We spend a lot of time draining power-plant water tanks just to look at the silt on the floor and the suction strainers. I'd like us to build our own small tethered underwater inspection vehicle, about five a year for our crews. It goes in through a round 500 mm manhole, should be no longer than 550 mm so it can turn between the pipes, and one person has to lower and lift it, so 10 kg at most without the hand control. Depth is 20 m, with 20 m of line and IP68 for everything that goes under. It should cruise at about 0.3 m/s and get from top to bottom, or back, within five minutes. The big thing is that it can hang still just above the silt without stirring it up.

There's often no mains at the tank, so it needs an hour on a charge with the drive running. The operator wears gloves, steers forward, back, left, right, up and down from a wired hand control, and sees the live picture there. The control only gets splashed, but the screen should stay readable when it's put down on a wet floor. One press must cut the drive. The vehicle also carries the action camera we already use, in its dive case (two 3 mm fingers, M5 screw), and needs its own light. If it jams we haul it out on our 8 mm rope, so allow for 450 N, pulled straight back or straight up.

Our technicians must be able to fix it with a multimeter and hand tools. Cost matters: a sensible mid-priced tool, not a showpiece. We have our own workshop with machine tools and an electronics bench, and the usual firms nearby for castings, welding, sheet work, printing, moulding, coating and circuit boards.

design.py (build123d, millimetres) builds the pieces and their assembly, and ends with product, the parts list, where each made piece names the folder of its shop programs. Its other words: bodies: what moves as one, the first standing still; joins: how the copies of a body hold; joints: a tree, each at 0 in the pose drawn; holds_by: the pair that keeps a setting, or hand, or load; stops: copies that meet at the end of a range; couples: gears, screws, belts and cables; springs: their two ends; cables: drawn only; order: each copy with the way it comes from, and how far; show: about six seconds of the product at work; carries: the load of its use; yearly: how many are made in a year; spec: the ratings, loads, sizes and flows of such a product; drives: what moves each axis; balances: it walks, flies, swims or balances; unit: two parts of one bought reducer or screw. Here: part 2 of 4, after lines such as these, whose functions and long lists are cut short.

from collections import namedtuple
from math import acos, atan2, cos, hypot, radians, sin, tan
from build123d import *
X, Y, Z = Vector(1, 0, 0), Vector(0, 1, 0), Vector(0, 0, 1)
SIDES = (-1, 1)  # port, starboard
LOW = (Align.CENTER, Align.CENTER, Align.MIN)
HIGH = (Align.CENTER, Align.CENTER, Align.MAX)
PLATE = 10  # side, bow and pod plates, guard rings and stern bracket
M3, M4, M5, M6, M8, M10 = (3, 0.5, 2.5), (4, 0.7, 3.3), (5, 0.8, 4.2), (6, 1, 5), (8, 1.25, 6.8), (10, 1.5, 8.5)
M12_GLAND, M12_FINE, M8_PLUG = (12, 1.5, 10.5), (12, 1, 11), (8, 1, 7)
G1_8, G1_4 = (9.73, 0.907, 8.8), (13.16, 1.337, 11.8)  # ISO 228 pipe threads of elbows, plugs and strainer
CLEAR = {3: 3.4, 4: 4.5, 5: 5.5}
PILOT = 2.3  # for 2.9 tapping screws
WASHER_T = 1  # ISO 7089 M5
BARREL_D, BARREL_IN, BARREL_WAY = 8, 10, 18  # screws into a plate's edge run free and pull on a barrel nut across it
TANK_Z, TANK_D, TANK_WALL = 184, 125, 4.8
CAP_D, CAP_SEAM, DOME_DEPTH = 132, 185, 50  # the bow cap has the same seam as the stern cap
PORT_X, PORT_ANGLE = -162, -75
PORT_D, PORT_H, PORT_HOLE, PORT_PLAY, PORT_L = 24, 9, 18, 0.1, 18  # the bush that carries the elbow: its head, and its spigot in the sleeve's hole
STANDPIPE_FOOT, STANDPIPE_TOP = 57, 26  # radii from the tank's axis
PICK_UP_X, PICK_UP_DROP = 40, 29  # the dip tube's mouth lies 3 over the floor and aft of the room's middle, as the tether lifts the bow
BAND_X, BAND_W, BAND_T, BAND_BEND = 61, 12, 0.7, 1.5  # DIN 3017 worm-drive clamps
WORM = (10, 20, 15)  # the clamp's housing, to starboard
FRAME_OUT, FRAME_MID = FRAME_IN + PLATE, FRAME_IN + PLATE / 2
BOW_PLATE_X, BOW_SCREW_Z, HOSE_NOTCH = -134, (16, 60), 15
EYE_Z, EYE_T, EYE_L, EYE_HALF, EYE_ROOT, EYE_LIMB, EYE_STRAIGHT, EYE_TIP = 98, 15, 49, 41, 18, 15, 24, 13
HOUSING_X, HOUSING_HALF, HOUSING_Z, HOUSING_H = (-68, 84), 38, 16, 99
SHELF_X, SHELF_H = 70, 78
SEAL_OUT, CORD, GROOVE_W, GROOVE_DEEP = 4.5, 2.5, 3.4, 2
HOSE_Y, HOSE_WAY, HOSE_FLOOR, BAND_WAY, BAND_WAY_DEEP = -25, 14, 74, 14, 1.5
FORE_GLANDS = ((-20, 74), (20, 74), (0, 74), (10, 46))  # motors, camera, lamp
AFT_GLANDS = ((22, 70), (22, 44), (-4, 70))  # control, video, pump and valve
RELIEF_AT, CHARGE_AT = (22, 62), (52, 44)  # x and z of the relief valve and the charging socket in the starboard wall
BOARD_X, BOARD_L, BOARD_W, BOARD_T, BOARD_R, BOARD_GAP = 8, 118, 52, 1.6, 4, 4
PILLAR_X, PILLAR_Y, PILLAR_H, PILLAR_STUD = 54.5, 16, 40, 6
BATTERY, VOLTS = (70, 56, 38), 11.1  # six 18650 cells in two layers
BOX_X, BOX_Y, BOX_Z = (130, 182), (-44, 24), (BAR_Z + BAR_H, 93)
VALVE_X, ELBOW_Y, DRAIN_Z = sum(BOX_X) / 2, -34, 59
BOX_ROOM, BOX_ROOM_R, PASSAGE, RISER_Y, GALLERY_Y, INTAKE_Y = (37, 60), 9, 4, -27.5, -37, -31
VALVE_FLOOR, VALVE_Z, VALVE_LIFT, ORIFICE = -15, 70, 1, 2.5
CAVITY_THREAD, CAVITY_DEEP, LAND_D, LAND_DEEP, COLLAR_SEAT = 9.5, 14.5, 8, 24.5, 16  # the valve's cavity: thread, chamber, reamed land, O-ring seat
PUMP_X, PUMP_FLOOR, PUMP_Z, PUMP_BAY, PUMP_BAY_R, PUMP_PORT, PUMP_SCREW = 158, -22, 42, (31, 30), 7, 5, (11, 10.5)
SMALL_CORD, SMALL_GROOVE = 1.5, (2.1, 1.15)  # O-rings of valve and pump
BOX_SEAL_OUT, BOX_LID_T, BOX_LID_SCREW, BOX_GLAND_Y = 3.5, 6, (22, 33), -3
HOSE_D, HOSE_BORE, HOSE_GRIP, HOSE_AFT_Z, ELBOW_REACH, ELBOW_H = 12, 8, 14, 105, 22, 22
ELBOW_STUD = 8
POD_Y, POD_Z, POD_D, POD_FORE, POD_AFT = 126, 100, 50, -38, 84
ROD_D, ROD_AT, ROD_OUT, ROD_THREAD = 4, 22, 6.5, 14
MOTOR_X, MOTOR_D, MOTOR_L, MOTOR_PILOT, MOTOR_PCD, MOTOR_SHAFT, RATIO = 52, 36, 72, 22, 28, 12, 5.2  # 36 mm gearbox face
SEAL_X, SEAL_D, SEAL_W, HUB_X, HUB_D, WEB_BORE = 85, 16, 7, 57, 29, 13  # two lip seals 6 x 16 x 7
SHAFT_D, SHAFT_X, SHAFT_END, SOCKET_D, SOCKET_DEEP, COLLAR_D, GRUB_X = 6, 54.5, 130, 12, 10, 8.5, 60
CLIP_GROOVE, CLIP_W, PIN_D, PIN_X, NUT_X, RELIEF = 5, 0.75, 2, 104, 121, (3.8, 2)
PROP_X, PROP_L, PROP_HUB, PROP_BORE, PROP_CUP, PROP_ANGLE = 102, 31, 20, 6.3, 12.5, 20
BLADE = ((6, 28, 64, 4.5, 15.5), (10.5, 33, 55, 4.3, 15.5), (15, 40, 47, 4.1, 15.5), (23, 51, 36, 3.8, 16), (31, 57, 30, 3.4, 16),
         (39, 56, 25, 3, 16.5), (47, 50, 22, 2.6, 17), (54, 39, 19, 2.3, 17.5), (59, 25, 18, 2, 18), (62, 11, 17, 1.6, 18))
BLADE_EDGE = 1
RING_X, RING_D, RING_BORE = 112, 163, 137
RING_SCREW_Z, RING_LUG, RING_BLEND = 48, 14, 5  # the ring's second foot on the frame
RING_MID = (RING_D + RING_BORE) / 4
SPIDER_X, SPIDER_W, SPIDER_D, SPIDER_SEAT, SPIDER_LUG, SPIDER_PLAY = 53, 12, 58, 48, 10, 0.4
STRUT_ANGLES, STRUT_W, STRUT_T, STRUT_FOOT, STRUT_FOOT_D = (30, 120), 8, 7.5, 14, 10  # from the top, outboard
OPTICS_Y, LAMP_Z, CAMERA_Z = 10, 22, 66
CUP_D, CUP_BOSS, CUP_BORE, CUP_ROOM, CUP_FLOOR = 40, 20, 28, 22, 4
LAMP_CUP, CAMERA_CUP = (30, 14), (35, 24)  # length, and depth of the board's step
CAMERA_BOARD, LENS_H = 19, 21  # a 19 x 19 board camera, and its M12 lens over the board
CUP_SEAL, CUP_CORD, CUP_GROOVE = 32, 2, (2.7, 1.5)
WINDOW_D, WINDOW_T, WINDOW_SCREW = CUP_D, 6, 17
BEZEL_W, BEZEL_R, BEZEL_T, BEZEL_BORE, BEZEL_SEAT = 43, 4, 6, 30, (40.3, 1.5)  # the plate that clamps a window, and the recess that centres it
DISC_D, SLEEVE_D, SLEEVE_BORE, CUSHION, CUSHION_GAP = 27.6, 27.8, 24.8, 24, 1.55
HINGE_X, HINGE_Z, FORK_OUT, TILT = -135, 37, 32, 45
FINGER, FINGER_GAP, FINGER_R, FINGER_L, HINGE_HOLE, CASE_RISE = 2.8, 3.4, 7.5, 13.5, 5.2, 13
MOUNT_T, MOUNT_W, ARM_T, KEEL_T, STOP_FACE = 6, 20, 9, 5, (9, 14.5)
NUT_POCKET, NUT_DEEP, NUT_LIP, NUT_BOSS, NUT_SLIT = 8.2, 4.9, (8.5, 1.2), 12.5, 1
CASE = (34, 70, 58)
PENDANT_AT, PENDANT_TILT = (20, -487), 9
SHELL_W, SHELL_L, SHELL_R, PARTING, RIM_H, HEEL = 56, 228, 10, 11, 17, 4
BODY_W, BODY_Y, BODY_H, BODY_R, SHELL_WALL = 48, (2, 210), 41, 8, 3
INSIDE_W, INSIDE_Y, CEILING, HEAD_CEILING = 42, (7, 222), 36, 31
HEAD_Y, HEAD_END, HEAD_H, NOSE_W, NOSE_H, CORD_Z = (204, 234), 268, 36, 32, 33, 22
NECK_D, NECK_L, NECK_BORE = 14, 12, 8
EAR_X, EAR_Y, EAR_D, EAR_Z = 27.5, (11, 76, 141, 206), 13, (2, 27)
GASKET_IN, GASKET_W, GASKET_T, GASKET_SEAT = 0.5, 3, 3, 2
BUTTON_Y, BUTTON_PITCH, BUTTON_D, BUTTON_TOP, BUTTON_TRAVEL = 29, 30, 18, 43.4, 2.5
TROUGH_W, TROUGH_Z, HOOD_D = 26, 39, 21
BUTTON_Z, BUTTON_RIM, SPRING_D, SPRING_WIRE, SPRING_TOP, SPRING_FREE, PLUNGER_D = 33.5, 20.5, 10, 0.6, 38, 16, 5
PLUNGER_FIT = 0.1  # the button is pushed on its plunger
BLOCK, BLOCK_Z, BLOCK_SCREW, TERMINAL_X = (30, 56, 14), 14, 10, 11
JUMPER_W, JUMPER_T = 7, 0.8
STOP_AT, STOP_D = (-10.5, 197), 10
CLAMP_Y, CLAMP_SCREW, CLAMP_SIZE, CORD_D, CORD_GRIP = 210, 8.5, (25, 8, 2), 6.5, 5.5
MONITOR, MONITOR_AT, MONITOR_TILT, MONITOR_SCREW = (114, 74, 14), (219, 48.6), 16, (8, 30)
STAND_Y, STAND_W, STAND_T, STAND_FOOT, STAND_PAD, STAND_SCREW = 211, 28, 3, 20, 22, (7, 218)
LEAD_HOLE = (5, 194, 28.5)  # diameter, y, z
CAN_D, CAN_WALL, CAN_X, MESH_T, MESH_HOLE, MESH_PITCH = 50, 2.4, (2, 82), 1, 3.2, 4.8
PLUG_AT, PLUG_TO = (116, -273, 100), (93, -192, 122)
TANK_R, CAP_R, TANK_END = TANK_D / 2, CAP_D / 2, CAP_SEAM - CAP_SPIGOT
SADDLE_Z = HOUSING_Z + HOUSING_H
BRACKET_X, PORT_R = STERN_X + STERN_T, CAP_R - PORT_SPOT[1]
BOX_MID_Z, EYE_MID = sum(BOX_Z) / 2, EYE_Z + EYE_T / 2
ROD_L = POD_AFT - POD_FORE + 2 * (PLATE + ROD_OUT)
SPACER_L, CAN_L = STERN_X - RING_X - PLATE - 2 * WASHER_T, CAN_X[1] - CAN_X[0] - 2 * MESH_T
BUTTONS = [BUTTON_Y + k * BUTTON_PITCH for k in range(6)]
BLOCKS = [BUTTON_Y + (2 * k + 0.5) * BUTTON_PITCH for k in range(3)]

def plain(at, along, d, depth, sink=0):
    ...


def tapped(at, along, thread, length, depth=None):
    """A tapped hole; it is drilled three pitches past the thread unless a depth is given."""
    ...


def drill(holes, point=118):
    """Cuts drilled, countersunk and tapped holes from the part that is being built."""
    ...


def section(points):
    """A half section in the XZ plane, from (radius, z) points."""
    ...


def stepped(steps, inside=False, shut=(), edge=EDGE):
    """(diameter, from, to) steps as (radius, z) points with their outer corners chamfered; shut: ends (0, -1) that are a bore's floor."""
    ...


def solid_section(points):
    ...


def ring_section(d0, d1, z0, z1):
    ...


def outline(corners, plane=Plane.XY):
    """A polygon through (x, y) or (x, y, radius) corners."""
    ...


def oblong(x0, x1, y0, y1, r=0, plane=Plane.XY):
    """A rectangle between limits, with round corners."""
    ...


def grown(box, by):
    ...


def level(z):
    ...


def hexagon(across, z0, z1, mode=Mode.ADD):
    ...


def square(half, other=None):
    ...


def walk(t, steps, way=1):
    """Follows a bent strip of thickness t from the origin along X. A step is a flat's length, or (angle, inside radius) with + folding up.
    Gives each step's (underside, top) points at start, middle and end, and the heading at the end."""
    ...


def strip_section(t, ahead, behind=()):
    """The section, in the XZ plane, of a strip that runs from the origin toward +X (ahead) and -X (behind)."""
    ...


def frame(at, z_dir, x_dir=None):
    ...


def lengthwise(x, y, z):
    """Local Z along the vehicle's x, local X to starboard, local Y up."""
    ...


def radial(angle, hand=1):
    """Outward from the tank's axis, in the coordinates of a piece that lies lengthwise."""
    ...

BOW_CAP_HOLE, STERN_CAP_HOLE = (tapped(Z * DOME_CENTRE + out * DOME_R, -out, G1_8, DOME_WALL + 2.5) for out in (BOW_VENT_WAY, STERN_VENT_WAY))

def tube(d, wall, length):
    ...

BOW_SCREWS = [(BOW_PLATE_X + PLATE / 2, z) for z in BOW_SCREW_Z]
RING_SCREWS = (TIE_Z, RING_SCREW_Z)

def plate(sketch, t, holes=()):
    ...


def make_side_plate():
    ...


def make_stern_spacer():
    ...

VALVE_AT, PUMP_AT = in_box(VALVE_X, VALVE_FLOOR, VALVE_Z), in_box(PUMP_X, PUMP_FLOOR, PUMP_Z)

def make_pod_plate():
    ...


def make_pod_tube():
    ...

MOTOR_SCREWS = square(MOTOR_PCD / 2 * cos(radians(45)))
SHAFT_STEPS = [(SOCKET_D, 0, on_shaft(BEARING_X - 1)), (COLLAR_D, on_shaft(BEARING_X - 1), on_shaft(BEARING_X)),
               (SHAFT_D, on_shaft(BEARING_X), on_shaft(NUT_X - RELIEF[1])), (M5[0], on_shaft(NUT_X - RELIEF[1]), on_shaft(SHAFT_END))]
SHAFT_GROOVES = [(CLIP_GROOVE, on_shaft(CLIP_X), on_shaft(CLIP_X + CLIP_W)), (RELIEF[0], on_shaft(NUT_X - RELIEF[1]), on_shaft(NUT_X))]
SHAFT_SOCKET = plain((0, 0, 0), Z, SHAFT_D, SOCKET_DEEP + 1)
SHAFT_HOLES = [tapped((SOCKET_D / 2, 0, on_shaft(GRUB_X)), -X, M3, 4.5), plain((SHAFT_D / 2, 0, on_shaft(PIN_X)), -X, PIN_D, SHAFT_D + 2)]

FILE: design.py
def make_propeller_shaft():
    with BuildPart() as p:
        revolve(solid_section(stepped(SHAFT_STEPS)), Axis.Z)
        for d, z0, z1 in SHAFT_GROOVES:
            revolve(ring_section(d, SOCKET_D, z0, z1), Axis.Z, mode=Mode.SUBTRACT)
        drill([SHAFT_SOCKET, *SHAFT_HOLES])
    return p.part


def make_tie_rod():
    with BuildPart() as p:
        revolve(solid_section(stepped([(ROD_D, 0, ROD_L)])), Axis.Z)
    return p.part


def blade_section(r, chord, angle, t, middle):
    along = Vector(cos(radians(angle)), 0, sin(radians(angle)))
    with BuildSketch(Plane((0, r, middle), x_dir=along, z_dir=Y)) as s:
        with BuildLine():
            for side in SIDES:
                x, land = side * chord / 2, side * BLADE_EDGE / 2
                ThreePointArc((x, land), (0, side * t / 2), (-x, land))
                Line((-x, land), (-x, -land))
        make_face()
    return s.sketch


def make_port_propeller():
    """Left-handed, two broad blades, 125 across."""
    with BuildPart() as blade:
        loft([blade_section(*row) for row in BLADE])
    with BuildPart() as p:
        Cylinder(PROP_HUB / 2, PROP_L, align=LOW)
        fillet(p.edges().sort_by(Axis.Z)[-1], 1.5)
        with PolarLocations(0, 2):
            add(blade.part)
        with Locations((0, 0, PROP_L)):
            CounterBoreHole(PROP_BORE / 2, PROP_CUP / 2, PROP_X + PROP_L - NUT_X)
        Box(PROP_HUB - 3, PIN_D + 0.3, PIN_X + PIN_D / 2 - PROP_X, align=LOW, mode=Mode.SUBTRACT)  # the blind slot that keeps the drive pin in
    return p.part


def make_starboard_propeller():
    with BuildPart() as p:
        add(mirror(make_port_propeller(), Plane.YZ, mode=Mode.PRIVATE))
    return p.part


def strut_feet(hand):
    return [(-hand * RING_MID * sin(radians(a)), RING_MID * cos(radians(a))) for a in STRUT_ANGLES]


RING_FEET = [Vector(POD_Y - FRAME_MID, z - POD_Z) for z in RING_SCREWS]
RING_HOLES = [*[plain(at + Z * PLATE, -Z, CLEAR[5], PLATE + 2) for at in RING_FEET], *[plain((*at, PLATE), -Z, CLEAR[3], PLATE + 2) for at in strut_feet(1)]]


def ring_outline():
    """A lug reaches the frame low down, so that the two screws stand far apart."""
    lug = RING_FEET[1]
    with BuildSketch() as s:
        Circle(RING_D / 2)
        SlotCenterPoint(lug / 2, lug, RING_LUG)
        fillet([v for v in s.vertices() if abs(Vector(v).length - RING_D / 2) < 0.01 and (Vector(v) - lug).length < RING_LUG], RING_BLEND)
        Circle(RING_BORE / 2, mode=Mode.SUBTRACT)
    return s.sketch


def make_guard_ring():
    return plate(ring_outline(), PLATE, RING_HOLES)


def spider(hand):
    """A collar between the pod's shoulder and its aft plate, with two struts that sweep out and aft to the guard ring."""
    length, root = RING_X - SPIDER_X, SPIDER_D / 2 - 2
    knee, lean = length - STRUT_FOOT, STRUT_T * 1.4
    with BuildPart() as p:
        Cylinder(SPIDER_D / 2, SPIDER_W, align=LOW)
        with Locations(*square(ROD_AT)):
            Cylinder(SPIDER_LUG / 2, POD_AFT - SPIDER_X - SPIDER_PLAY, align=LOW)
        for x, y in strut_feet(hand):
            plane = Plane((0, 0, 0), x_dir=(x, y, 0), z_dir=(y, -x, 0))
            strut = [(root, 1), (RING_MID + STRUT_T / 2, knee - 3, 12), (RING_MID + STRUT_T / 2, length - 1), (RING_MID - STRUT_T / 2, length - 1),
                     (RING_MID - STRUT_T / 2, knee + 0.5, 6), (root, 1 + lean)]
            extrude(outline(strut, plane), STRUT_W / 2, both=True)
            with Locations((x, y, length)):
                Cylinder(STRUT_FOOT_D / 2, STRUT_FOOT - 3, align=HIGH)
                Cylinder(PILOT / 2, STRUT_FOOT - 4, align=HIGH, mode=Mode.SUBTRACT)
        Cylinder((SPIDER_SEAT + SPIDER_PLAY) / 2, SPIDER_W, align=LOW, mode=Mode.SUBTRACT)
        with Locations(*square(ROD_AT)):
            Cylinder(CLEAR[4] / 2, length, align=LOW, mode=Mode.SUBTRACT)
    return p.part


def make_port_spider():
    return spider(1)


def make_starboard_spider():
    return spider(-1)


# ---------------------------------------------------------------- lamp and cameras

CUP_HOLE = tapped((0, 0, -PLATE), Z, M10, 17.5, 19)
CUP_SEAL_MID = CUP_SEAL + CUP_CORD


def cup_contours(length, step):
    return (stepped([(CUP_BOSS, -PLATE, 0), (CUP_D, 0, length)], edge=0.3),
            stepped([(CUP_ROOM, CUP_FLOOR, length - step), (CUP_BORE, length - step, length)], True, (0,), 0.3))


def optics_cup(length, step):
    outside, inside = cup_contours(length, step)
    with BuildPart() as p:
        revolve(solid_section(outside), Axis.Z)
        revolve(solid_section(inside), Axis.Z, mode=Mode.SUBTRACT)
        revolve(ring_section(CUP_SEAL_MID - CUP_GROOVE[0], CUP_SEAL_MID + CUP_GROOVE[0], length - CUP_GROOVE[1], length), Axis.Z, mode=Mode.SUBTRACT)
        drill([CUP_HOLE])
    return p.part


def make_optics_cup():
    return optics_cup(*LAMP_CUP)


def make_camera_cup():
    return optics_cup(*CAMERA_CUP)


LAMP_SLEEVE, CAMERA_SLEEVE = (step - BOARD_T - CUSHION_GAP for _, step in (LAMP_CUP, CAMERA_CUP))


def make_optics_sleeve():
    """Presses the board on the cup's step, through an O-ring that takes up the tolerances."""
    return tube(SLEEVE_D, (SLEEVE_D - SLEEVE_BORE) / 2, LAMP_SLEEVE)


def make_camera_sleeve():
    return tube(SLEEVE_D, (SLEEVE_D - SLEEVE_BORE) / 2, CAMERA_SLEEVE)


def window_outline():
    with BuildSketch() as s:
        Circle(WINDOW_D / 2)
    return s.sketch


def make_window():
    """A plain disc as wide as the cup, so that it is only squeezed between rim and bezel, and nothing bends it."""
    return plate(window_outline(), WINDOW_T)


BEZEL_PLAN, BEZEL_WEB = (-BEZEL_W / 2, BEZEL_W / 2, -BEZEL_W / 2, BEZEL_W / 2, BEZEL_R), BEZEL_T - BEZEL_SEAT[1]
BEZEL_HOLES = [plain((*at, 0), Z, CLEAR[3], BEZEL_T + 1) for at in square(WINDOW_SCREW)]


def make_window_bezel():
    """z = 0 is its outer face. Its four screws are drawn to 0.2 N m, which is 4 MPa on the window's rim."""
    with BuildPart() as p:
        extrude(oblong(*BEZEL_PLAN), BEZEL_T)
        with Locations((0, 0, BEZEL_T)):
            CounterBoreHole(BEZEL_BORE / 2, BEZEL_SEAT[0] / 2, BEZEL_SEAT[1])
        drill(BEZEL_HOLES)
    return p.part


def make_lamp_board():
    with BuildPart() as p:
        Cylinder(DISC_D / 2, BOARD_T, align=LOW)
    return p.part


FORK_W = 3 * FINGER + 2 * FINGER_GAP


def make_camera_mount():
    """An arm from the starboard plate with a three-prong fork; the origin lies on the hinge, at the first finger. The camera stops upright on the arm,
    and looking down on a nose of the fork's whole width, which keel and middle finger carry; the outer fingers stay free to clamp."""
    screws = [(HINGE_X - x, z - HINGE_Z) for x, z in BOW_SCREWS]
    back, gap, middle = -FINGER_L - ARM_T, -FINGER_R - 1, FINGER + FINGER_GAP
    bottom, lean = gap - KEEL_T, Vector(sin(radians(TILT)), cos(radians(TILT)))
    near, far = (tuple(lean * CASE_RISE + Vector(lean.Y, -lean.X) * s)[:2] for s in STOP_FACE)
    front, low, high = screws[0][0] + MOUNT_W / 2, screws[0][1] - MOUNT_W / 2, screws[1][1] + MOUNT_W / 2
    with BuildPart() as p:
        extrude(outline([(front - MOUNT_W, low, 6), (front, low, 6), (front, high, 6), (front - MOUNT_W, high, 6), (back, CASE_RISE), (back, bottom)], level(-FORK_OUT)), MOUNT_T)
        extrude(oblong(back, -FINGER_L, bottom, CASE_RISE, plane=level(-FORK_OUT)), FORK_OUT + FORK_W)
        extrude(outline([(-FINGER_L, bottom), (far[0], bottom, 6), far, near, (FINGER_R + 3, near[1] + FINGER_R + 3 - near[0]), (FINGER_R + 3, gap, 3), (-FINGER_L, gap)]), FORK_W)
        extrude(outline([(-FINGER_L, bottom), (near[0], gap), near, (0, FINGER_R), (-FINGER_L, FINGER_R)], level(middle)), FINGER)
        for k in range(3):
            with BuildSketch(level(k * middle)):
                Circle(FINGER_R)
                with Locations((-FINGER_L / 2, 0)):
                    Rectangle(FINGER_L, 2 * FINGER_R)
            extrude(amount=FINGER)
        # The nut's socket: a hexagon behind a lip, slit so that the lip springs over the nut's corners.
        mouth = -NUT_DEEP - NUT_LIP[1]
        Cylinder(NUT_BOSS / 2, -mouth, align=HIGH)
        hexagon(NUT_POCKET, -NUT_DEEP, 0, Mode.SUBTRACT)
        revolve(solid_section([(NUT_LIP[0] / 2 + 0.5, mouth), (NUT_LIP[0] / 2, -NUT_DEEP - 0.3), (NUT_LIP[0] / 2, -NUT_DEEP)]), Axis.Z, mode=Mode.SUBTRACT)
        Box(NUT_SLIT, NUT_BOSS, -mouth, align=HIGH, mode=Mode.SUBTRACT)
        Cylinder(HINGE_HOLE / 2, FORK_W, align=LOW, mode=Mode.SUBTRACT)
        with Locations(*[(*at, -FORK_OUT) for at in screws]):
            Cylinder(CLEAR[5] / 2, MOUNT_T, align=LOW, mode=Mode.SUBTRACT)
    return p.part


# ---------------------------------------------------------------- pendant

SHELL_PLAN = (-SHELL_W / 2, SHELL_W / 2, 0, SHELL_L, SHELL_R)
INSIDE_PLAN = (-INSIDE_W / 2, INSIDE_W / 2, *INSIDE_Y, 5)
EARS = [(side * EAR_X, y) for y in EAR_Y for side in SIDES]
BLOCK_SCREWS = [(side * BLOCK_SCREW, y) for y in BLOCKS for side in SIDES]
CLAMP_Z = CORD_Z - CORD_GRIP / 2


def across_pendant(y, width, z0, z1, r):
    return oblong(-width / 2, width / 2, z0, z1, r, Plane.XZ.offset(-y))


def make_pendant_body():
    with BuildPart() as p:
        extrude(oblong(-BODY_W / 2, BODY_W / 2, *BODY_Y, BODY_R + 1, level(PARTING)), BODY_H - PARTING)
        fillet(p.edges().group_by(Axis.Z)[-1], BODY_R)
        with BuildPart():
            extrude(oblong(*SHELL_PLAN, level(PARTING)), RIM_H - PARTING)
            fillet(edges().group_by(Axis.Z)[-1], 3)
        loft([across_pendant(y, BODY_W + 2, PARTING, HEAD_H, 4) for y in HEAD_Y] + [across_pendant(HEAD_END, NOSE_W, PARTING, NOSE_H, 4)], ruled=True)
        with Locations(frame((0, HEAD_END, CORD_Z), Y)):
            Cylinder(NECK_D / 2, NECK_L, align=LOW)
        with BuildPart():
            with Locations(*[(*at, PARTING) for at in EARS]):
                Cylinder(EAR_D / 2, EAR_Z[1] - PARTING, align=LOW)
            fillet(edges().group_by(Axis.Z)[-1], 1.5)
        extrude(oblong(-TROUGH_W / 2, TROUGH_W / 2, BUTTONS[0] - TROUGH_W / 2, BUTTONS[-1] + TROUGH_W / 2, TROUGH_W / 2, level(TROUGH_Z)), BODY_H, mode=Mode.SUBTRACT)
        with BuildPart(mode=Mode.SUBTRACT):
            extrude(oblong(*INSIDE_PLAN[:3], HEAD_Y[0] + 2.5, INSIDE_PLAN[4], level(PARTING)), CEILING - PARTING)
            fillet(edges().group_by(Axis.Z)[-1], 3)
            extrude(oblong(*INSIDE_PLAN, level(PARTING)), HEAD_CEILING - PARTING)
            loft([across_pendant(INSIDE_Y[1] - 6, INSIDE_W - 2, PARTING + SHELL_WALL, HEAD_CEILING - 1, 2),
                  across_pendant(HEAD_END - SHELL_WALL, NOSE_W - 2 * SHELL_WALL, PARTING + SHELL_WALL, NOSE_H - SHELL_WALL, 2)])
        # Posts of the switch blocks, and the bed and posts of the cable clamp.
        with Locations(*[(*at, BLOCK_Z + BLOCK[2]) for at in BLOCK_SCREWS]):
            Cylinder(3.5, CEILING - BLOCK_Z - BLOCK[2], align=LOW)
            Cylinder(PILOT / 2, 9.5, align=LOW, mode=Mode.SUBTRACT)
        with Locations((0, CLAMP_Y, CLAMP_Z + CORD_GRIP)):
            Box(2 * CLAMP_SCREW, 5, HEAD_CEILING - CLAMP_Z - CORD_GRIP, align=LOW)
        with Locations(*[(side * CLAMP_SCREW, CLAMP_Y, CLAMP_Z) for side in SIDES]):
            Cylinder(3.5, HEAD_CEILING - CLAMP_Z, align=LOW)
            Cylinder(PILOT / 2, 10, align=LOW, mode=Mode.SUBTRACT)
        with Locations(*[(*at, PARTING) for at in EARS]):
            Cylinder(PILOT / 2, 13, align=LOW, mode=Mode.SUBTRACT)
        with Locations(*[(0, y, CEILING) for y in BUTTONS]):
            Cylinder(HOOD_D / 2, BODY_H, align=LOW, mode=Mode.SUBTRACT)
        with Locations((*STOP_AT, CEILING - 1)):
            Cylinder(STOP_D / 2 + 0.2, BODY_H, align=LOW, mode=Mode.SUBTRACT)
        with Locations(*[(side * STAND_SCREW[0], STAND_SCREW[1], CORD_Z) for side in SIDES]):
            Cylinder(CLEAR[3] / 2, BODY_H, align=LOW, mode=Mode.SUBTRACT)
        with Locations(frame((0, HEAD_END - 2 * SHELL_WALL, CORD_Z), Y)):
            Cylinder(NECK_BORE / 2, 2 * NECK_L, align=LOW, mode=Mode.SUBTRACT)
        with Locations(frame((INSIDE_W / 2 - 3, *LEAD_HOLE[1:]), X)):
            Cylinder(LEAD_HOLE[0] / 2, 12, align=LOW, mode=Mode.SUBTRACT)
    return p.part


def gasket_outline(play=0, plane=Plane.XY):
    with BuildSketch(plane) as s:
        add(oblong(*grown(INSIDE_PLAN, GASKET_IN + GASKET_W + play)))
        add(oblong(*grown(INSIDE_PLAN, GASKET_IN - play)), mode=Mode.SUBTRACT)
    return s.sketch


def make_pendant_back():
    with BuildPart() as p:
        extrude(oblong(*SHELL_PLAN), PARTING)
        fillet(p.edges().group_by(Axis.Z)[0], HEEL)
        with BuildPart():
            with Locations(*[(*at, EAR_Z[0]) for at in EARS]):
                Cylinder(EAR_D / 2, PARTING - EAR_Z[0], align=LOW)
            fillet(edges().group_by(Axis.Z)[0], 1.5)
        extrude(oblong(*grown(INSIDE_PLAN, -1), level(SHELL_WALL)), PARTING, mode=Mode.SUBTRACT)
        extrude(gasket_outline(0.3, level(PARTING)), -GASKET_SEAT, mode=Mode.SUBTRACT)
        with Locations(*[frame((*at, 0), -Z) for at in EARS]):
            CounterBoreHole(CLEAR[3] / 2, 3.2, EAR_Z[0] + 3)
    return p.part


def make_pendant_gasket():
    return plate(gasket_outline(), GASKET_T)


BUTTON_H = BUTTON_TOP - BUTTON_Z
BUTTON_OUT = stepped([(BUTTON_RIM, 0, 1.5), (BUTTON_D, 1.5, BUTTON_H)], edge=0.4)
BUTTON_IN = stepped([(SPRING_D + 1, 0, SPRING_TOP - BUTTON_Z), (PLUNGER_D - PLUNGER_FIT, SPRING_TOP - BUTTON_Z, BUTTON_H - 1.9)], True, (-1,), 0)


def make_button():
    with BuildPart() as p:
        revolve(solid_section(BUTTON_OUT), Axis.Z)
        revolve(solid_section(BUTTON_IN), Axis.Z, mode=Mode.SUBTRACT)
    return p.part


SPRING_L = SPRING_TOP - BLOCK_Z - BLOCK[2]


def make_button_spring():
    return tube(SPRING_D, SPRING_WIRE, SPRING_L)


def strap_outline(length, width, holes):
    with BuildSketch() as s:
        RectangleRounded(length, width, 2)
        with Locations(*[(x, 0) for x in holes]):
            Circle(CLEAR[3] / 2, mode=Mode.SUBTRACT)
    return s.sketch


def jumper_outline():
    return strap_outline(5 * BUTTON_PITCH + 8, JUMPER_W, [y - BLOCKS[1] for y in BUTTONS])


def make_common_jumper():
    return plate(jumper_outline(), JUMPER_T)


def clamp_outline():
    return strap_outline(*CLAMP_SIZE[:2], [side * CLAMP_SCREW for side in SIDES])


def make_cable_clamp():
    return plate(clamp_outline(), CLAMP_SIZE[2])


def stand_steps():
    """A foot on the pendant's head, a riser, and a pad under the monitor."""
    steps = lambda riser: [STAND_FOOT, (90, STAND_T), riser, (MONITOR_TILT - 90, STAND_T), STAND_PAD]
    top = walk(STAND_T, steps(1))[0][-1][0][1]
    back = MONITOR_AT[1] - HEAD_H + (STAND_Y + top.X - MONITOR_AT[0]) * tan(radians(MONITOR_TILT))
    return steps(1 + back - top.Y)


STAND_STEPS = stand_steps()
STAND_UP = Vector(-sin(radians(MONITOR_TILT)), 0, cos(radians(MONITOR_TILT)))
STAND_EYE = Vector(MONITOR_AT[0] - STAND_Y, 0, MONITOR_AT[1] - HEAD_H) + Vector(STAND_UP.Z, 0, -STAND_UP.X) * MONITOR_SCREW[1]
STAND_HOLES = [*[tapped((STAND_SCREW[1] - STAND_Y, side * STAND_SCREW[0], STAND_T), -Z, M3, STAND_T + 1) for side in SIDES],
               *[plain(STAND_EYE + Y * side * MONITOR_SCREW[0], -STAND_UP, CLEAR[3], STAND_T + 1) for side in SIDES]]


def make_monitor_stand():
    with BuildPart() as p:
        extrude(strip_section(STAND_T, STAND_STEPS), STAND_W / 2, both=True)
        drill(STAND_HOLES)
    return p.part


def make_cylinder_shell():
    return tube(CAN_D, CAN_WALL, CAN_L)


def mesh_outline():
    """The holes run out through the rim."""
    reach = int(CAN_D / MESH_PITCH)
    spots = [((i + j % 2 / 2) * MESH_PITCH, j * MESH_PITCH * sin(radians(60))) for i in range(-reach, reach) for j in range(-reach, reach)]
    with BuildSketch() as s:
        Circle(CAN_D / 2)
        with Locations(*[at for at in spots if hypot(*at) < CAN_D / 2 + MESH_HOLE / 4]):
            Circle(MESH_HOLE / 2, mode=Mode.SUBTRACT)
    return s.sketch


def make_perforated_disc():
    return plate(mesh_outline(), MESH_T)


# ---------------------------------------------------------------- bought parts

def screw(head, d, length, key, top):
    """A screw below z = 0 with this head section and a hexagon socket."""
    with BuildPart() as p:
        revolve(solid_section([(d * 0.38, -length), (d / 2, d * 0.12 - length), *head]), Axis.Z)
        hexagon(key, top - 0.45 * d, top, Mode.SUBTRACT)
    return p.part


KEY = {3: 2.5, 4: 3, 5: 4}


def make_cap_screw(d, length):
    r = {3: 2.75, 4: 3.5, 5: 4.25}[d]
    return screw([(d / 2, 0), (r, 0), (r, 0.9 * d), (0.9 * r, d)], d, length, KEY[d], d)


def make_button_screw(d, length):
    r, h = 0.95 * d, 0.55 * d
    return screw([(d / 2, 0), (r, 0), (r, 0.15 * h), (0.88 * r, 0.45 * h), (0.68 * r, 0.8 * h), (0.42 * r, h)], d, length, KEY[d] * 0.8, h)


def make_flat_screw(d, length):
    return screw([(d / 2, -0.62 * d), (1.12 * d, 0)], d, length, KEY[d] * 0.8, 0)


def make_set_screw(d, length):
    return screw([(d / 2, 0)], d, length, d / 2, 0)


def make_pan_screw(d, length, point=0.4):
    with BuildPart() as p:
        revolve(solid_section([(d * 0.38 if point < 1 else 0.3, -length), (d / 2, point - length), (d / 2, 0), (2.75, 0), (2.75, 1.2), (2.4, 1.9), (1.7, 2.4)]), Axis.Z)
        with Locations(*[Location((0, 0, 2.4), a) for a in (0, 90)]):
            Box(3, 0.7, 1.4, align=HIGH, mode=Mode.SUBTRACT)
    return p.part


def make_tapping_screw(length):
    return make_pan_screw(2.9, length, 2.3)


def make_hex_head(d, length, across, h):
    """A hexagon bolt or plug, with its shank below z = 0."""
    with BuildPart() as p:
        Cylinder(d / 2, length, align=HIGH)
        hexagon(across, 0, h)
    return p.part


def make_barrel_nut():
    """Its thread runs along X through the origin; the slot turns it to meet the screw."""
    with BuildPart() as p:
        Cylinder(BARREL_D / 2 - 0.05, PLATE)
        Cylinder(M5[0] / 2, BARREL_D, rotation=(0, 90, 0), mode=Mode.SUBTRACT)
        with Locations((0, 0, PLATE / 2)):
            Box(BARREL_D, 1.2, 1, align=HIGH, mode=Mode.SUBTRACT)
    return p.part


def band_outline(out):
    """Round the tank and under the saddle, this far outside them; the origin lies on the tank's axis."""
    rise = TANK_Z - SADDLE_Z - BAND_BEND
    lean = atan2(HOUSING_HALF, rise) + acos((TANK_R - BAND_BEND) / hypot(HOUSING_HALF, rise))
    with BuildSketch() as s:
        with BuildLine():
            for side in SIDES:
                corner, normal = Vector(side * HOUSING_HALF, -rise), Vector(side * sin(lean), -cos(lean))
                under, bend, tangent = corner - Y * (BAND_BEND + out), corner + normal * (BAND_BEND + out), normal * (TANK_R + out)
                Line((0, under.Y), under)
                RadiusArc(under, bend, -side * (BAND_BEND + out))
                Line(bend, tangent)
                RadiusArc(tangent, (0, TANK_R + out), -side * (TANK_R + out))
        make_face()
    return s.sketch


def make_band():
    with BuildPart() as p:
        extrude(band_outline(BAND_T), BAND_W / 2, both=True)
        with Locations((TANK_R + WORM[0] / 2, 0, 0)):
            Box(*WORM)
        with BuildSketch(Plane((TANK_R + WORM[0] / 2 + 0.5, WORM[1] / 2, 0), z_dir=Y)):
            RegularPolygon(3.5, 6, major_radius=False)
        extrude(amount=6)
        extrude(band_outline(0), WORM[2], both=True, mode=Mode.SUBTRACT)
    return p.part


def make_nut(d, across, h, collar=0):
    with BuildPart() as p:
        hexagon(across, 0, h)
        if collar:
            Cylinder(across / 2 - 0.3, h + collar, align=LOW)
        Hole(d / 2)
    return p.part


def make_washer(bore, d, t):
    return tube(d, (d - bore) / 2, t)


def make_o_ring(bore, cord):
    with BuildPart() as p:
        Torus((bore + cord) / 2, cord / 2)
    return p.part


def make_laid_ring(plan):
    """An O-ring as it lies in a groove with round corners."""
    path = oblong(*plan).faces()[0].outer_wire()
    with BuildPart() as p:
        with BuildSketch(Plane(path @ 0, z_dir=path % 0)):
            Circle(CORD / 2)
        sweep(path=path)
    return p.part


GLAND_H, GLAND_THREAD = 22, 8


def make_gland():
    with BuildPart() as p:
        revolve(solid_section([(6, -GLAND_THREAD), (6, 5.5), (8.35, 5.5), (8.35, 16), (7.9, 17.2), (6, GLAND_H)]), Axis.Z)
        hexagon(15, 0, 3.5)
        Hole(3.4)
    return p.part


def make_relief_valve():
    """Its poppet lies under the cap and vents through the cross holes; the cap comes off for charging and for the vacuum test."""
    with BuildPart() as p:
        revolve(solid_section([(6, -GLAND_THREAD), (6, 0), (8, 0), (8, 1), (6.5, 1), (6.5, 9), (7.5, 9), (7.5, 15), (6.5, 16)]), Axis.Z)
        hexagon(15, 1, 4)
        with Locations((0, 0, 4)):
            Cylinder(3, GLAND_THREAD + 4, align=HIGH, mode=Mode.SUBTRACT)
        with Locations((0, 0, 6.5)):
            Cylinder(1.5, 14, rotation=(90, 0, 0), mode=Mode.SUBTRACT)
    return p.part


LINK_D, LINK_L, LINK_THREAD = 16, 22, (4, 13)  # the link plug, and the socket's thread for it


def make_charging_socket():
    with BuildPart() as p:
        revolve(solid_section([(M12_GLAND[0] / 2, -GLAND_THREAD), (M12_GLAND[0] / 2, 0), (8, 0), (8, 1), (M12_FINE[0] / 2, 1), (M12_FINE[0] / 2, LINK_THREAD[1])]), Axis.Z)
        hexagon(15, 1, LINK_THREAD[0])
        with Locations((0, 0, LINK_THREAD[1])):
            Cylinder(4, 8, align=HIGH, mode=Mode.SUBTRACT)
    return p.part


def make_link_plug():
    """Seals the charging socket, and joins two of its poles; z = 0 is its mouth."""
    deep = LINK_THREAD[1] - LINK_THREAD[0]
    with BuildPart() as p:
        revolve(solid_section(stepped([(LINK_D, 0, LINK_L)], edge=1)), Axis.Z)
        Cylinder(M12_FINE[0] / 2, deep + 2, align=LOW, mode=Mode.SUBTRACT)
        with Locations((0, 0, 2)):
            Cylinder(3.9, deep, align=LOW)
    return p.part


def make_penetrator():
    with BuildPart() as p:
        Cylinder(M10[0] / 2, PLATE + CUP_FLOOR, align=HIGH)
        hexagon(14, 0, 5)
        Hole(2.2)
    return p.part


def make_clip():
    with BuildPart() as p:
        Cylinder(5.5, 0.7, align=LOW)
        Hole(CLIP_GROOVE / 2)
        with Locations((-4, 0, 0)):
            Box(8, 4.2, 2, mode=Mode.SUBTRACT)
    return p.part


def make_pin():
    with BuildPart() as p:
        revolve(solid_section(stepped([(PIN_D, 0, 16)], edge=0.2)), Axis.Z)
    return p.part

def make_lip_seal():
    with BuildPart() as p:
        revolve(section([(SEAL_D / 2 + 0.12, 0), (SEAL_D / 2 + 0.12, SEAL_W), (6.6, SEAL_W), (6.6, 2), (4.6, 2), (4.6, 6), (3.6, 6),
                         (SHAFT_D / 2 - 0.2, 4.6), (3.6, 2.5), (3.6, 0)]), Axis.Z)
    return p.part


def make_gearmotor_case():
    """z = 0 is the gearbox's face."""
    with BuildPart() as p:
        revolve(solid_section([(5, -MOTOR_L - 2), (5, -MOTOR_L), (MOTOR_D / 2 - 1, -MOTOR_L), (MOTOR_D / 2, 1 - MOTOR_L), (MOTOR_D / 2, -23),
                               (MOTOR_D / 2 - 0.5, -22), (MOTOR_D / 2, -21), (MOTOR_D / 2, 0), (MOTOR_PILOT / 2, 0), (MOTOR_PILOT / 2, 2)]), Axis.Z)
        revolve(solid_section([(1.55, -MOTOR_L), (1.55, 3 - MOTOR_L), (13.5, 3 - MOTOR_L), (13.5, -25), (1.55, -25), (1.55, -21),
                               (11.5, -21), (11.5, -7), (3.03, -7), (3.03, 2)]), Axis.Z, mode=Mode.SUBTRACT)
        with Locations(*[(*at, 0) for at in MOTOR_SCREWS]):
            Cylinder(M3[0] / 2, 6, align=HIGH, mode=Mode.SUBTRACT)
        with Locations(*[(side * 9, 0, -MOTOR_L) for side in SIDES]):
            Box(0.6, 4, 4, align=HIGH)  # solder tags
    return p.part


def make_gearmotor_armature():
    with BuildPart() as p:
        revolve(solid_section([(1.5, 0.2 - MOTOR_L), (1.5, 3.2 - MOTOR_L), (4, 3.2 - MOTOR_L), (4, -59), (13, -58), (13, -28), (4, -25.2),
                               (1.5, -25.2), (1.5, -20.8), (3, -20.8), (3, -14)]), Axis.Z)
    return p.part


def make_gearmotor_output():
    with BuildPart() as p:
        revolve(solid_section([(11, -13.5), (11, -7.1), (3, -7.1), (3, MOTOR_SHAFT - 0.4), (2.6, MOTOR_SHAFT)]), Axis.Z)
        with Locations((3.5, 0, MOTOR_SHAFT)):
            Box(2, 8, MOTOR_SHAFT - 3, align=HIGH, mode=Mode.SUBTRACT)
    return p.part


def make_elbow():
    """A swivelling push-in elbow, G1/4 to 12 mm tube, with its sealing ring let into the hexagon; its outlet points along +X."""
    with BuildPart() as p:
        Cylinder(G1_4[0] / 2, ELBOW_STUD, align=HIGH)
        hexagon(17, 0, 6)
        Cylinder(8, ELBOW_H, align=LOW)
        with Locations((0, 0, ELBOW_H)):
            Sphere(9.2)
        with Locations(frame((0, 0, ELBOW_H), X)):
            Cylinder(9.5, ELBOW_REACH - 3, align=LOW)
            Cylinder(7, ELBOW_REACH, align=LOW)
            Cylinder(3, ELBOW_REACH, align=LOW, mode=Mode.SUBTRACT)
        with Locations(frame((ELBOW_REACH, 0, ELBOW_H), X)):
            Cylinder(HOSE_D / 2, HOSE_GRIP, align=HIGH, mode=Mode.SUBTRACT)
        with Locations((0, 0, -ELBOW_STUD)):
            Cylinder(3.2, ELBOW_STUD + ELBOW_H + 3, align=LOW, mode=Mode.SUBTRACT)
    return p.part


def make_release_collar():
    return tube(18, 2, 2.5)


def make_strainer():
    with BuildPart() as p:
        revolve(solid_section([(G1_8[0] / 2, -8), (G1_8[0] / 2, 0), (6, 0), (6, 21), (5, 22)]), Axis.Z)
        hexagon(13, 0, 4)
        revolve(solid_section([(3, -8), (3, 5), (5, 5), (5, 20)]), Axis.Z, mode=Mode.SUBTRACT)
        with Locations(*[Location((0, 0, 6), a) for a in (0, 60, 120)]):
            Box(14, 3.5, 13, align=LOW, mode=Mode.SUBTRACT)
    return p.part


def make_riser_plug():
    return make_set_screw(M6[0], 8)


def make_drain_plug():
    """The slot in its thread lets the pressure off while it still holds by three turns."""
    with BuildPart() as p:
        revolve(solid_section([(M8[0] / 2, -7), (M8[0] / 2, 0), (6.5, 0), (6.5, 7), (5.5, 8)]), Axis.Z)
        with Locations((M8[0] / 2, 0, 0)):
            Box(4, 1.5, 7, align=HIGH, mode=Mode.SUBTRACT)
    return p.part


# The cartridge valve has z = 0 where its collar bears on the floor; one O-ring lies under the collar, one on the nose.
# Its spring of 3.5 N holds 6 bar under the seat (2.9 N); with 6 bar over the seat it opens at 6.4 N, and the warm coil pulls 9 N at 11.1 V.
SEAT, VALVE_THREAD, VALVE_NOSE, VALVE_RING = -13, 8, -20, -17
PLUNGER_L, PLUNGER_TIP, CORE_D, CORE_TUBE, COIL_D, COIL_Z, COIL_STUD = 32, (5, 8), 8.5, 10, 30, (5, 33), 5


def make_valve_body():
    nose, guide, step = LAND_D / 2 - 0.05, PLUNGER_TIP[0] / 2 + 0.05, SEAT + PLUNGER_TIP[1] - 0.5
    with BuildPart() as p:
        revolve(solid_section([(nose - 0.4, VALVE_NOSE), (nose, VALVE_NOSE + 0.4), (nose, -VALVE_THREAD), (M12_FINE[0] / 2, -VALVE_THREAD), (M12_FINE[0] / 2, 0),
                               (9, 0), (9, 1), (CORE_TUBE / 2, 1), (CORE_TUBE / 2, COIL_Z[1]), (M8[0] / 2, COIL_Z[1]), (M8[0] / 2, COIL_Z[1] + COIL_STUD)]), Axis.Z)
        hexagon(14, 1, COIL_Z[0])
        revolve(ring_section(LAND_D - 2 * SMALL_GROOVE[1], LAND_D, VALVE_RING - SMALL_GROOVE[0] / 2, VALVE_RING + SMALL_GROOVE[0] / 2), Axis.Z, mode=Mode.SUBTRACT)
        revolve(solid_section([(ORIFICE / 2, VALVE_NOSE), (ORIFICE / 2, SEAT), (3.1, SEAT), (3.1, SEAT + 4), (guide, SEAT + 4), (guide, step),
                               (CORE_D / 2 + 0.05, step), (CORE_D / 2 + 0.05, SEAT + PLUNGER_L + VALVE_LIFT)]), Axis.Z, mode=Mode.SUBTRACT)
        with Locations((0, 0, SEAT + 1.8)):
            Cylinder(1.6, 10, rotation=(90, 0, 0), mode=Mode.SUBTRACT)
    return p.part


def make_valve_plunger():
    with BuildPart() as p:
        revolve(solid_section(stepped([(PLUNGER_TIP[0], 0, PLUNGER_TIP[1]), (CORE_D, PLUNGER_TIP[1], PLUNGER_L)], edge=0)), Axis.Z)
    return p.part


def make_valve_coil():
    return make_washer(CORE_TUBE + 0.1, COIL_D, COIL_Z[1] - COIL_Z[0])


PUMP_FLANGE, PUMP_HEAD, PUMP_L, PUMP_D, PUMP_TAG = 3, 12, 42, 24.4, 8


def make_pump_case():
    """z = 0 is the face with the two ports and their O-ring seats; the flange fits the bay two ways round, half a turn apart."""
    with BuildPart() as p:
        extrude(oblong(*grown((*[side * size / 2 for size in PUMP_BAY for side in SIDES], PUMP_BAY_R), -0.4)), PUMP_FLANGE)
        revolve(solid_section([(11, 0), (11, PUMP_HEAD), (PUMP_D / 2, PUMP_HEAD), (PUMP_D / 2, PUMP_L - 1), (PUMP_D / 2 - 1, PUMP_L)]), Axis.Z)
        revolve(solid_section([(1.05, 6), (1.05, PUMP_HEAD + 3), (8.5, PUMP_HEAD + 3), (8.5, PUMP_L - 5), (1.05, PUMP_L - 5), (1.05, PUMP_L - 1)]), Axis.Z, mode=Mode.SUBTRACT)
        with Locations(*[(side * PUMP_PORT, 0, 0) for side in SIDES]):
            Cylinder(PASSAGE / 2 + SMALL_GROOVE[0], SMALL_GROOVE[1], align=LOW, mode=Mode.SUBTRACT)
            Cylinder(PASSAGE / 2, 5, align=LOW, mode=Mode.SUBTRACT)
        with Locations(*[(side * PUMP_SCREW[0], -side * PUMP_SCREW[1], 0) for side in SIDES]):
            Cylinder(1.6, PUMP_FLANGE, align=LOW, mode=Mode.SUBTRACT)
        with Locations(*[(side * PUMP_TAG, 0, PUMP_L) for side in SIDES]):
            Box(0.6, 3, 3, align=LOW)  # solder tags
    return p.part


def make_pump_rotor():
    with BuildPart() as p:
        revolve(solid_section([(1, 6.1), (1, PUMP_HEAD + 3.2), (8, PUMP_HEAD + 4), (8, PUMP_L - 9), (2.5, PUMP_L - 8), (2.5, PUMP_L - 5.2), (1, PUMP_L - 5.2), (1, PUMP_L - 1.1)]), Axis.Z)
    return p.part


def block(size, r):
    with BuildPart() as p:
        Box(*size, align=LOW)
        fillet(p.edges(), r)
    return p.part


def make_battery():
    return block(BATTERY, 2)


def make_pillar():
    with BuildPart() as p:
        hexagon(5.5, 0, PILLAR_H)
        Cylinder(M3[0] / 2, PILLAR_STUD, align=HIGH)
        with Locations((0, 0, PILLAR_H)):
            Cylinder(M3[0] / 2, 10, align=HIGH, mode=Mode.SUBTRACT)
    return p.part


def make_camera_module():
    with BuildPart() as p:
        Box(CAMERA_BOARD, CAMERA_BOARD, BOARD_T, align=LOW)
        Box(15, 15, BOARD_T + 4, align=LOW)
        Cylinder(7, BOARD_T + LENS_H, align=LOW)
        with Locations((0, 0, BOARD_T + LENS_H)):
            Cylinder(4, 0.8, align=HIGH, mode=Mode.SUBTRACT)
    return p.part


CASE_MID, LENS_AT, CASE_WALL = (CASE_RISE + CASE[2] / 2, FORK_W / 2 + 6), (CASE_RISE + CASE[2] - 19, FORK_W / 2 + 21), 5
CAMERA_SIZE = (CASE[0] - 2 * CASE_WALL, CASE[2] - 14, CASE[1] - 2 * CASE_WALL)
DOOR_LIP = (2, CAMERA_SIZE[1] + 3, CAMERA_SIZE[2] + 3)


def make_action_case():
    """Origin on the hinge; it looks along +X, with Y up and its two fingers in the fork's gaps. The back is open for the door."""
    deep, wide, high = CASE
    with BuildPart() as p:
        with Locations((0, *CASE_MID)):
            Box(deep, high, wide)
        fillet(p.edges(), 2.5)
        with Locations((deep / 2, *LENS_AT)):
            Box(16, 30, 30)
            Cylinder(10.5, 12, rotation=(0, 90, 0), mode=Mode.SUBTRACT)
        with Locations((-CASE_WALL, *CASE_MID)):
            Box(deep, *CAMERA_SIZE[1:], mode=Mode.SUBTRACT)
        with Locations(((CASE_WALL - deep) / 2, *CASE_MID)):
            Box(*DOOR_LIP, mode=Mode.SUBTRACT)
        with Locations(frame((0, CASE_RISE + high, FORK_W / 2 - 12), Y)):
            Cylinder(5, 4, align=LOW)
        for k in range(2):
            with BuildSketch(level(FINGER + 0.2 + k * (FINGER + FINGER_GAP))):
                Circle(FINGER_R)
                Rectangle(2 * FINGER_R, CASE_RISE, align=(Align.CENTER, Align.MIN))
                Circle(HINGE_HOLE / 2, mode=Mode.SUBTRACT)
            extrude(amount=FINGER_GAP - 0.4)
    return p.part


def make_case_door():
    with BuildPart() as p:
        with Locations(((CASE_WALL - CASE[0]) / 2, *CASE_MID)):
            Box(CASE_WALL, *CAMERA_SIZE[1:])
            Box(*DOOR_LIP)
    return p.part


def make_action_camera():
    with BuildPart() as p:
        with Locations((0, *CASE_MID)):
            Box(*CAMERA_SIZE)
        with Locations((CASE[0] / 2 - 1, *LENS_AT)):
            Cylinder(10, 10, rotation=(0, 90, 0))
    return p.part


def make_thumb_screw():
    with BuildPart() as p:
        revolve(solid_section([(M5[0] / 2, -22), (M5[0] / 2, 0), (5, 0), (5, 26)]), Axis.Z)
        with Locations((0, 0, 26)):
            Box(18, 6, 14, align=HIGH)
    return p.part


PLUNGER_Z = 8.5


def make_switch_block():
    """Two plungers, and a pair of screw terminals under each."""
    with BuildPart() as p:
        Box(*BLOCK, align=LOW)
        with Locations(*[(0, side * BUTTON_PITCH / 2, PLUNGER_Z - BUTTON_TRAVEL) for side in SIDES]):
            Cylinder(4.2, BUTTON_TRAVEL + 1.5, align=LOW, mode=Mode.SUBTRACT)
            Cylinder(PLUNGER_D / 2 + 0.1, BLOCK[2], align=LOW, mode=Mode.SUBTRACT)
        with Locations(*[frame((side * BLOCK_SCREW, 0, 0), -Z) for side in SIDES]):
            CounterBoreHole(1.6, 3.2, 5)
        with Locations(*[(*at, 0) for at in square(TERMINAL_X, BUTTON_PITCH / 2)]):
            Cylinder(M3[0] / 2, 7, align=LOW, mode=Mode.SUBTRACT)
    return p.part


def make_switch_plunger():
    with BuildPart() as p:
        Cylinder(4, 1.5, align=LOW)
        Cylinder(PLUNGER_D / 2, BUTTON_TOP - 1.9 - BLOCK_Z - PLUNGER_Z, align=LOW)
    return p.part


def make_button_hood():
    r, inner, low = HOOD_D / 2, BUTTON_D / 2 + 0.3, BUTTON_Z + 1.5
    with BuildPart() as p:
        revolve(section([(inner, low), (r + 1.5, low), (r + 1.5, CEILING), (r, CEILING), (r, TROUGH_Z), (r + 1.2, TROUGH_Z), (r + 1.2, TROUGH_Z + 1.4), (r, TROUGH_Z + 2.4),
                         (r - 0.5, BUTTON_TOP), (r - 1.5, BUTTON_TOP + 0.7), (0, BUTTON_TOP + 0.7), (0, BUTTON_TOP + 0.1), (inner, BUTTON_TOP + 0.1)]), Axis.Z)
    return p.part


def make_stop_button():
    with BuildPart() as p:
        revolve(solid_section([(4, -18), (4, -10), (STOP_D / 2, -10), (STOP_D / 2, 0), (6, 0), (6, 1.5), (4.5, 2), (4.5, 5), (3.5, 6)]), Axis.Z)
    return p.part


def make_stop_nut():
    return make_nut(STOP_D, 12, 2)


def make_monitor():
    """Origin at the middle of the back's low edge; the screen lies in a bevelled frame under a sun hood. Its M8 socket takes supply and video."""
    wide, high, t = MONITOR
    with BuildPart() as p:
        extrude(oblong(-wide / 2, wide / 2, 0, high, 3), t)
        chamfer(p.edges().group_by(Axis.Z)[0], 2.5)
        extrude(outline([(SHADE_FROM, t), (high, t), (high, t + SHADE_H), (high - SHADE_TOP, t + SHADE_H)], Plane.YZ), wide / 2, both=True)
        extrude(oblong(2 - wide / 2, wide / 2 - 2, -1, high - 2, plane=level(t)), t, mode=Mode.SUBTRACT)
        extrude(oblong(*SCREEN_PLAN, plane=level(t)), -SCREEN_DEEP, mode=Mode.SUBTRACT)
        loft([oblong(*SCREEN_PLAN, plane=level(t + GLASS_T - SCREEN_DEEP)), oblong(*grown((*SCREEN_PLAN, 0), SCREEN_BEVEL)[:4], plane=level(t))], mode=Mode.SUBTRACT)
        with Locations(*[(side * MONITOR_SCREW[0], MONITOR_SCREW[1], 0) for side in SIDES]):
            Cylinder(M3[0] / 2, 6, align=LOW, mode=Mode.SUBTRACT)
        with Locations(frame((VIDEO_AT, high, t / 2), Y)):
            Cylinder(M8_PLUG[0] / 2, 7, align=LOW)
    return p.part


SCREEN_PLAN, SCREEN_DEEP, SCREEN_BEVEL, GLASS_T, VIDEO_AT = (-49, 49, 11, 66), 2.5, 3, 1, 50
SHADE_FROM, SHADE_TOP, SHADE_H = 42, 6, 9


def make_monitor_glass():
    return plate(oblong(*SCREEN_PLAN), GLASS_T)


def make_video_plug():
    with BuildPart() as p:
        revolve(solid_section([(5.5, 0), (5.5, 20), (4.5, 21), (4.5, 27), (3, 30)]), Axis.Z)
        Cylinder(M8_PLUG[0] / 2, 8, align=LOW, mode=Mode.SUBTRACT)
    return p.part


SLEEVE_OUT = 34


def make_cable_sleeve():
    neck, mouth = NECK_D / 2 - 0.3, CORD_D / 2 - 0.75  # stretched over neck and cord
    with BuildPart() as p:
        revolve(section([(neck, 0), (9.5, 0), (9.5, NECK_L + 3), (5, SLEEVE_OUT), (mouth, SLEEVE_OUT), (mouth, NECK_L + 6), (neck, NECK_L + 0.5)]), Axis.Z)
    return p.part


def make_grommet():
    r, wall = LEAD_HOLE[0] / 2, (BODY_W - INSIDE_W) / 2
    with BuildPart() as p:
        revolve(solid_section([(r + 1.2, -1.2), (r + 1.2, 0), (r, 0), (r, wall), (r + 1.2, wall), (r + 1.2, wall + 1.2)]), Axis.Z)
        Hole(1.2)
    return p.part


def make_sleeve_clip():
    with BuildPart() as p:
        Torus(10.3, 1)
        with Locations((10, 0, 0)):
            Box(12, 4, 3, align=(Align.MIN, Align.CENTER, Align.CENTER))
        Cylinder(9.3, 4, mode=Mode.SUBTRACT)
    return p.part


PLUG_L, COUPLER_L, PLUG_GRIP = 58, 26, 14
PLUG_RIBS, PLUG_RIB_FROM, PLUG_RIB_PITCH = 6, 20, 5.5


def make_cable_plug():
    with BuildPart() as p:
        revolve(solid_section([(4.5, 0), (6, 14), (6, 16), (6.8, 17), (6.8, PLUG_L - 8), (7.5, PLUG_L - 7), (7.5, PLUG_L), (4, PLUG_L), (4, PLUG_L + 8)]), Axis.Z)
        with Locations(*[(0, 0, PLUG_RIB_FROM + k * PLUG_RIB_PITCH) for k in range(PLUG_RIBS)]):
            Torus(5.8, 1.6)
        Cylinder(CORD_D / 2, PLUG_GRIP, align=LOW, mode=Mode.SUBTRACT)
    return p.part


def make_cable_socket():
    with BuildPart() as p:
        revolve(solid_section([(7, 0), (7, 6), (6, 7), (6, COUPLER_L - 6), (4.5, COUPLER_L)]), Axis.Z)
        Cylinder(4, 8, align=LOW, mode=Mode.SUBTRACT)
        with Locations((0, 0, COUPLER_L)):
            Cylinder(CORD_D / 2, PLUG_GRIP, align=HIGH, mode=Mode.SUBTRACT)
    return p.part


BOW_PORT = Vector(0, -cos(radians(PORT_ANGLE)), sin(radians(PORT_ANGLE)))
HOSE_FROM = Vector(PORT_X + ELBOW_REACH - HOSE_GRIP, 0, TANK_Z) + BOW_PORT * (PORT_R + PORT_H + ELBOW_H)
HOSE_TO = Vector(VALVE_X - ELBOW_REACH + HOSE_GRIP, ELBOW_Y, BOX_Z[1] + ELBOW_H)


def make_ballast_hose():
    """From the elbow under the bow, through the housing's roof, to the valve box."""
    a, b = HOSE_FROM + X * (HOSE_GRIP + 18), HOSE_TO - X * (HOSE_GRIP + 8)
    ahead = Vector(HOUSING_X[0], HOSE_Y, HOUSING_Z + HOSE_FLOOR + HOSE_D / 2 + 0.6)
    aft = Vector(SHELF_X, HOSE_Y, HOSE_AFT_Z)
    with BuildLine() as path:
        FilletPolyline(HOSE_FROM, a, ahead, aft, b, HOSE_TO, radius=80)
    with BuildPart() as p:
        with BuildSketch(Plane(HOSE_FROM, z_dir=X)):
            Circle(HOSE_D / 2)
            Circle(HOSE_BORE / 2, mode=Mode.SUBTRACT)
        sweep(path=path.line)
    return p.part


ROPE_D, KNOT_L = 8, 40


def make_rope_knot():
    """The rope's turn round the tip of the eye and the hitches behind it; origin in the middle of the tip."""
    r, turn = ROPE_D / 2, hypot(EYE_LIMB, EYE_T) / 2 + ROPE_D / 2
    with BuildPart() as p:
        Torus(turn, r, rotation=(90, 0, 0))
        with Locations(frame((turn, 0, 6), X)):
            Cylinder(r + 0.3, KNOT_L, align=LOW)
        with Locations(*[frame((turn + 9 + 9.5 * k, 0, 6), (1, 0.35 * (-1) ** k, 0.2)) for k in range(3)]):
            Torus(r + 3, r - 0.2)
    return p.part


# ---------------------------------------------------------------- places

TANK = lengthwise(0, 0, TANK_Z)
PODS = [lengthwise(0, side * POD_Y, POD_Z) for side in SIDES]
CORES = [pod * Rot(0, 0, -PROP_ANGLE) for pod in PODS]
FLIP = Rot(0, 180, 0)
CAPS = [TANK * Pos(0, 0, -CAP_SEAM) * FLIP, TANK * Pos(0, 0, CAP_SEAM)]
VENTS = [cap * frame(hole.at, -hole.along) for cap, hole in zip(CAPS, (BOW_CAP_HOLE, STERN_CAP_HOLE))]
BOX = frame((VALVE_X, BOX_Y[1], BOX_MID_Z), -Y, X)
CARTRIDGE, PUMP = (BOX * frame(at, -Z, X) for at in (VALVE_AT, PUMP_AT))
GLANDS = [*[lengthwise(HOUSING_X[0], *at) * FLIP for at in FORE_GLANDS], *[lengthwise(HOUSING_X[1], *at) for at in AFT_GLANDS],
          lengthwise(BOX_X[1], BOX_GLAND_Y, BOX_MID_Z), *[pod * Pos(0, 0, POD_FORE - PLATE) * FLIP for pod in PODS]]
RELIEF_PORT, CHARGE_PORT = (frame((x, HOUSING_HALF, z), Y) for x, z in (RELIEF_AT, CHARGE_AT))
CUPS = [frame((BOW_PLATE_X, OPTICS_Y, z), -X, -Y) for z in (LAMP_Z, CAMERA_Z)]
MOUTHS = [at * Pos(0, 0, length) for at, (length, _) in zip(CUPS, (LAMP_CUP, CAMERA_CUP))]
BEZELS = [at * Pos(0, 0, WINDOW_T + BEZEL_WEB) for at in MOUTHS]
DISCS = [at * Pos(0, 0, -step) for at, (_, step) in zip(MOUTHS, (LAMP_CUP, CAMERA_CUP))]
HINGE = frame((HINGE_X, FRAME_OUT + FORK_OUT, HINGE_Z), Y, -X)
HEEL_LIFT = HEEL * (sin(radians(PENDANT_TILT)) + cos(radians(PENDANT_TILT)) - 1)
PENDANT = Location((*PENDANT_AT, -HEEL_LIFT), (PENDANT_TILT, 0, 0))
SCREEN = PENDANT * Location((0, *MONITOR_AT), (MONITOR_TILT, 0, 0))
STAND = PENDANT * Location((0, STAND_Y, HEAD_H), 90)
NECK = PENDANT * frame((0, HEAD_END, CORD_Z), Y, X)
PLUG = frame(PLUG_AT, Vector(PLUG_TO) - Vector(PLUG_AT))
TANK_PORT = frame(Vector(PORT_X, 0, TANK_Z) + BOW_PORT * PORT_R, BOW_PORT, X)
ELBOWS = [TANK_PORT * Pos(0, 0, PORT_H), frame((VALVE_X, ELBOW_Y, BOX_Z[1]), Z, -X)]
STANDPIPE = frame(Vector(PORT_X, 0, TANK_Z) + BOW_PORT * STANDPIPE_FOOT, -BOW_PORT, X)
DIP_TUBE = frame(Vector(PICK_UP_X, 0, TANK_Z - PICK_UP_DROP) + BOW_PORT * STANDPIPE_TOP, Z, -X)
KNOT = Location((BRACKET_X + PLATE + EYE_L - EYE_LIMB / 2, 0, EYE_MID), (0, -20, 0))


def point(place, *at):
    return (place * Pos(*at)).position


def way(place, *along):
    return point(place, *along) - place.position


def tank_screw(r, angle, x):
    return TANK * frame(radial(angle) * r + Z * x, radial(angle))


def handed(side, x):
    """A flat handed piece on a pod, from x to x + PLATE: the starboard one is turned over."""
    return PODS[side > 0] * (Pos(0, 0, x) if side < 0 else Pos(0, 0, x + PLATE) * FLIP)


# The cylinder lies on the floor, and the pendant's head rests on it.
HEAD_UNDER, PENDANT_UP = point(PENDANT, 0, 0, PARTING), way(PENDANT, 0, 0, 1)
CAN_Y = HEAD_UNDER.Y + (-CAN_D / 2 - PENDANT_UP.Z * (CAN_D / 2 - HEAD_UNDER.Z)) / PENDANT_UP.Y
TERMINALS = [(side * TERMINAL_X, y) for side in SIDES for y in BUTTONS]

if __name__ == "__main__":
    washer4, washer5 = make_washer(4.3, 9, 0.8), make_washer(5.3, 10, WASHER_T)
    nut4, gland, penetrator, elbow, collar, bezel = make_nut(4, 7, 3.2, 1.8), make_gland(), make_penetrator(), make_elbow(), make_release_collar(), make_window_bezel()
    band, side_plate, spacer, pod_plate, pod_tube = make_band(), make_side_plate(), make_stern_spacer(), make_pod_plate(), make_pod_tube()
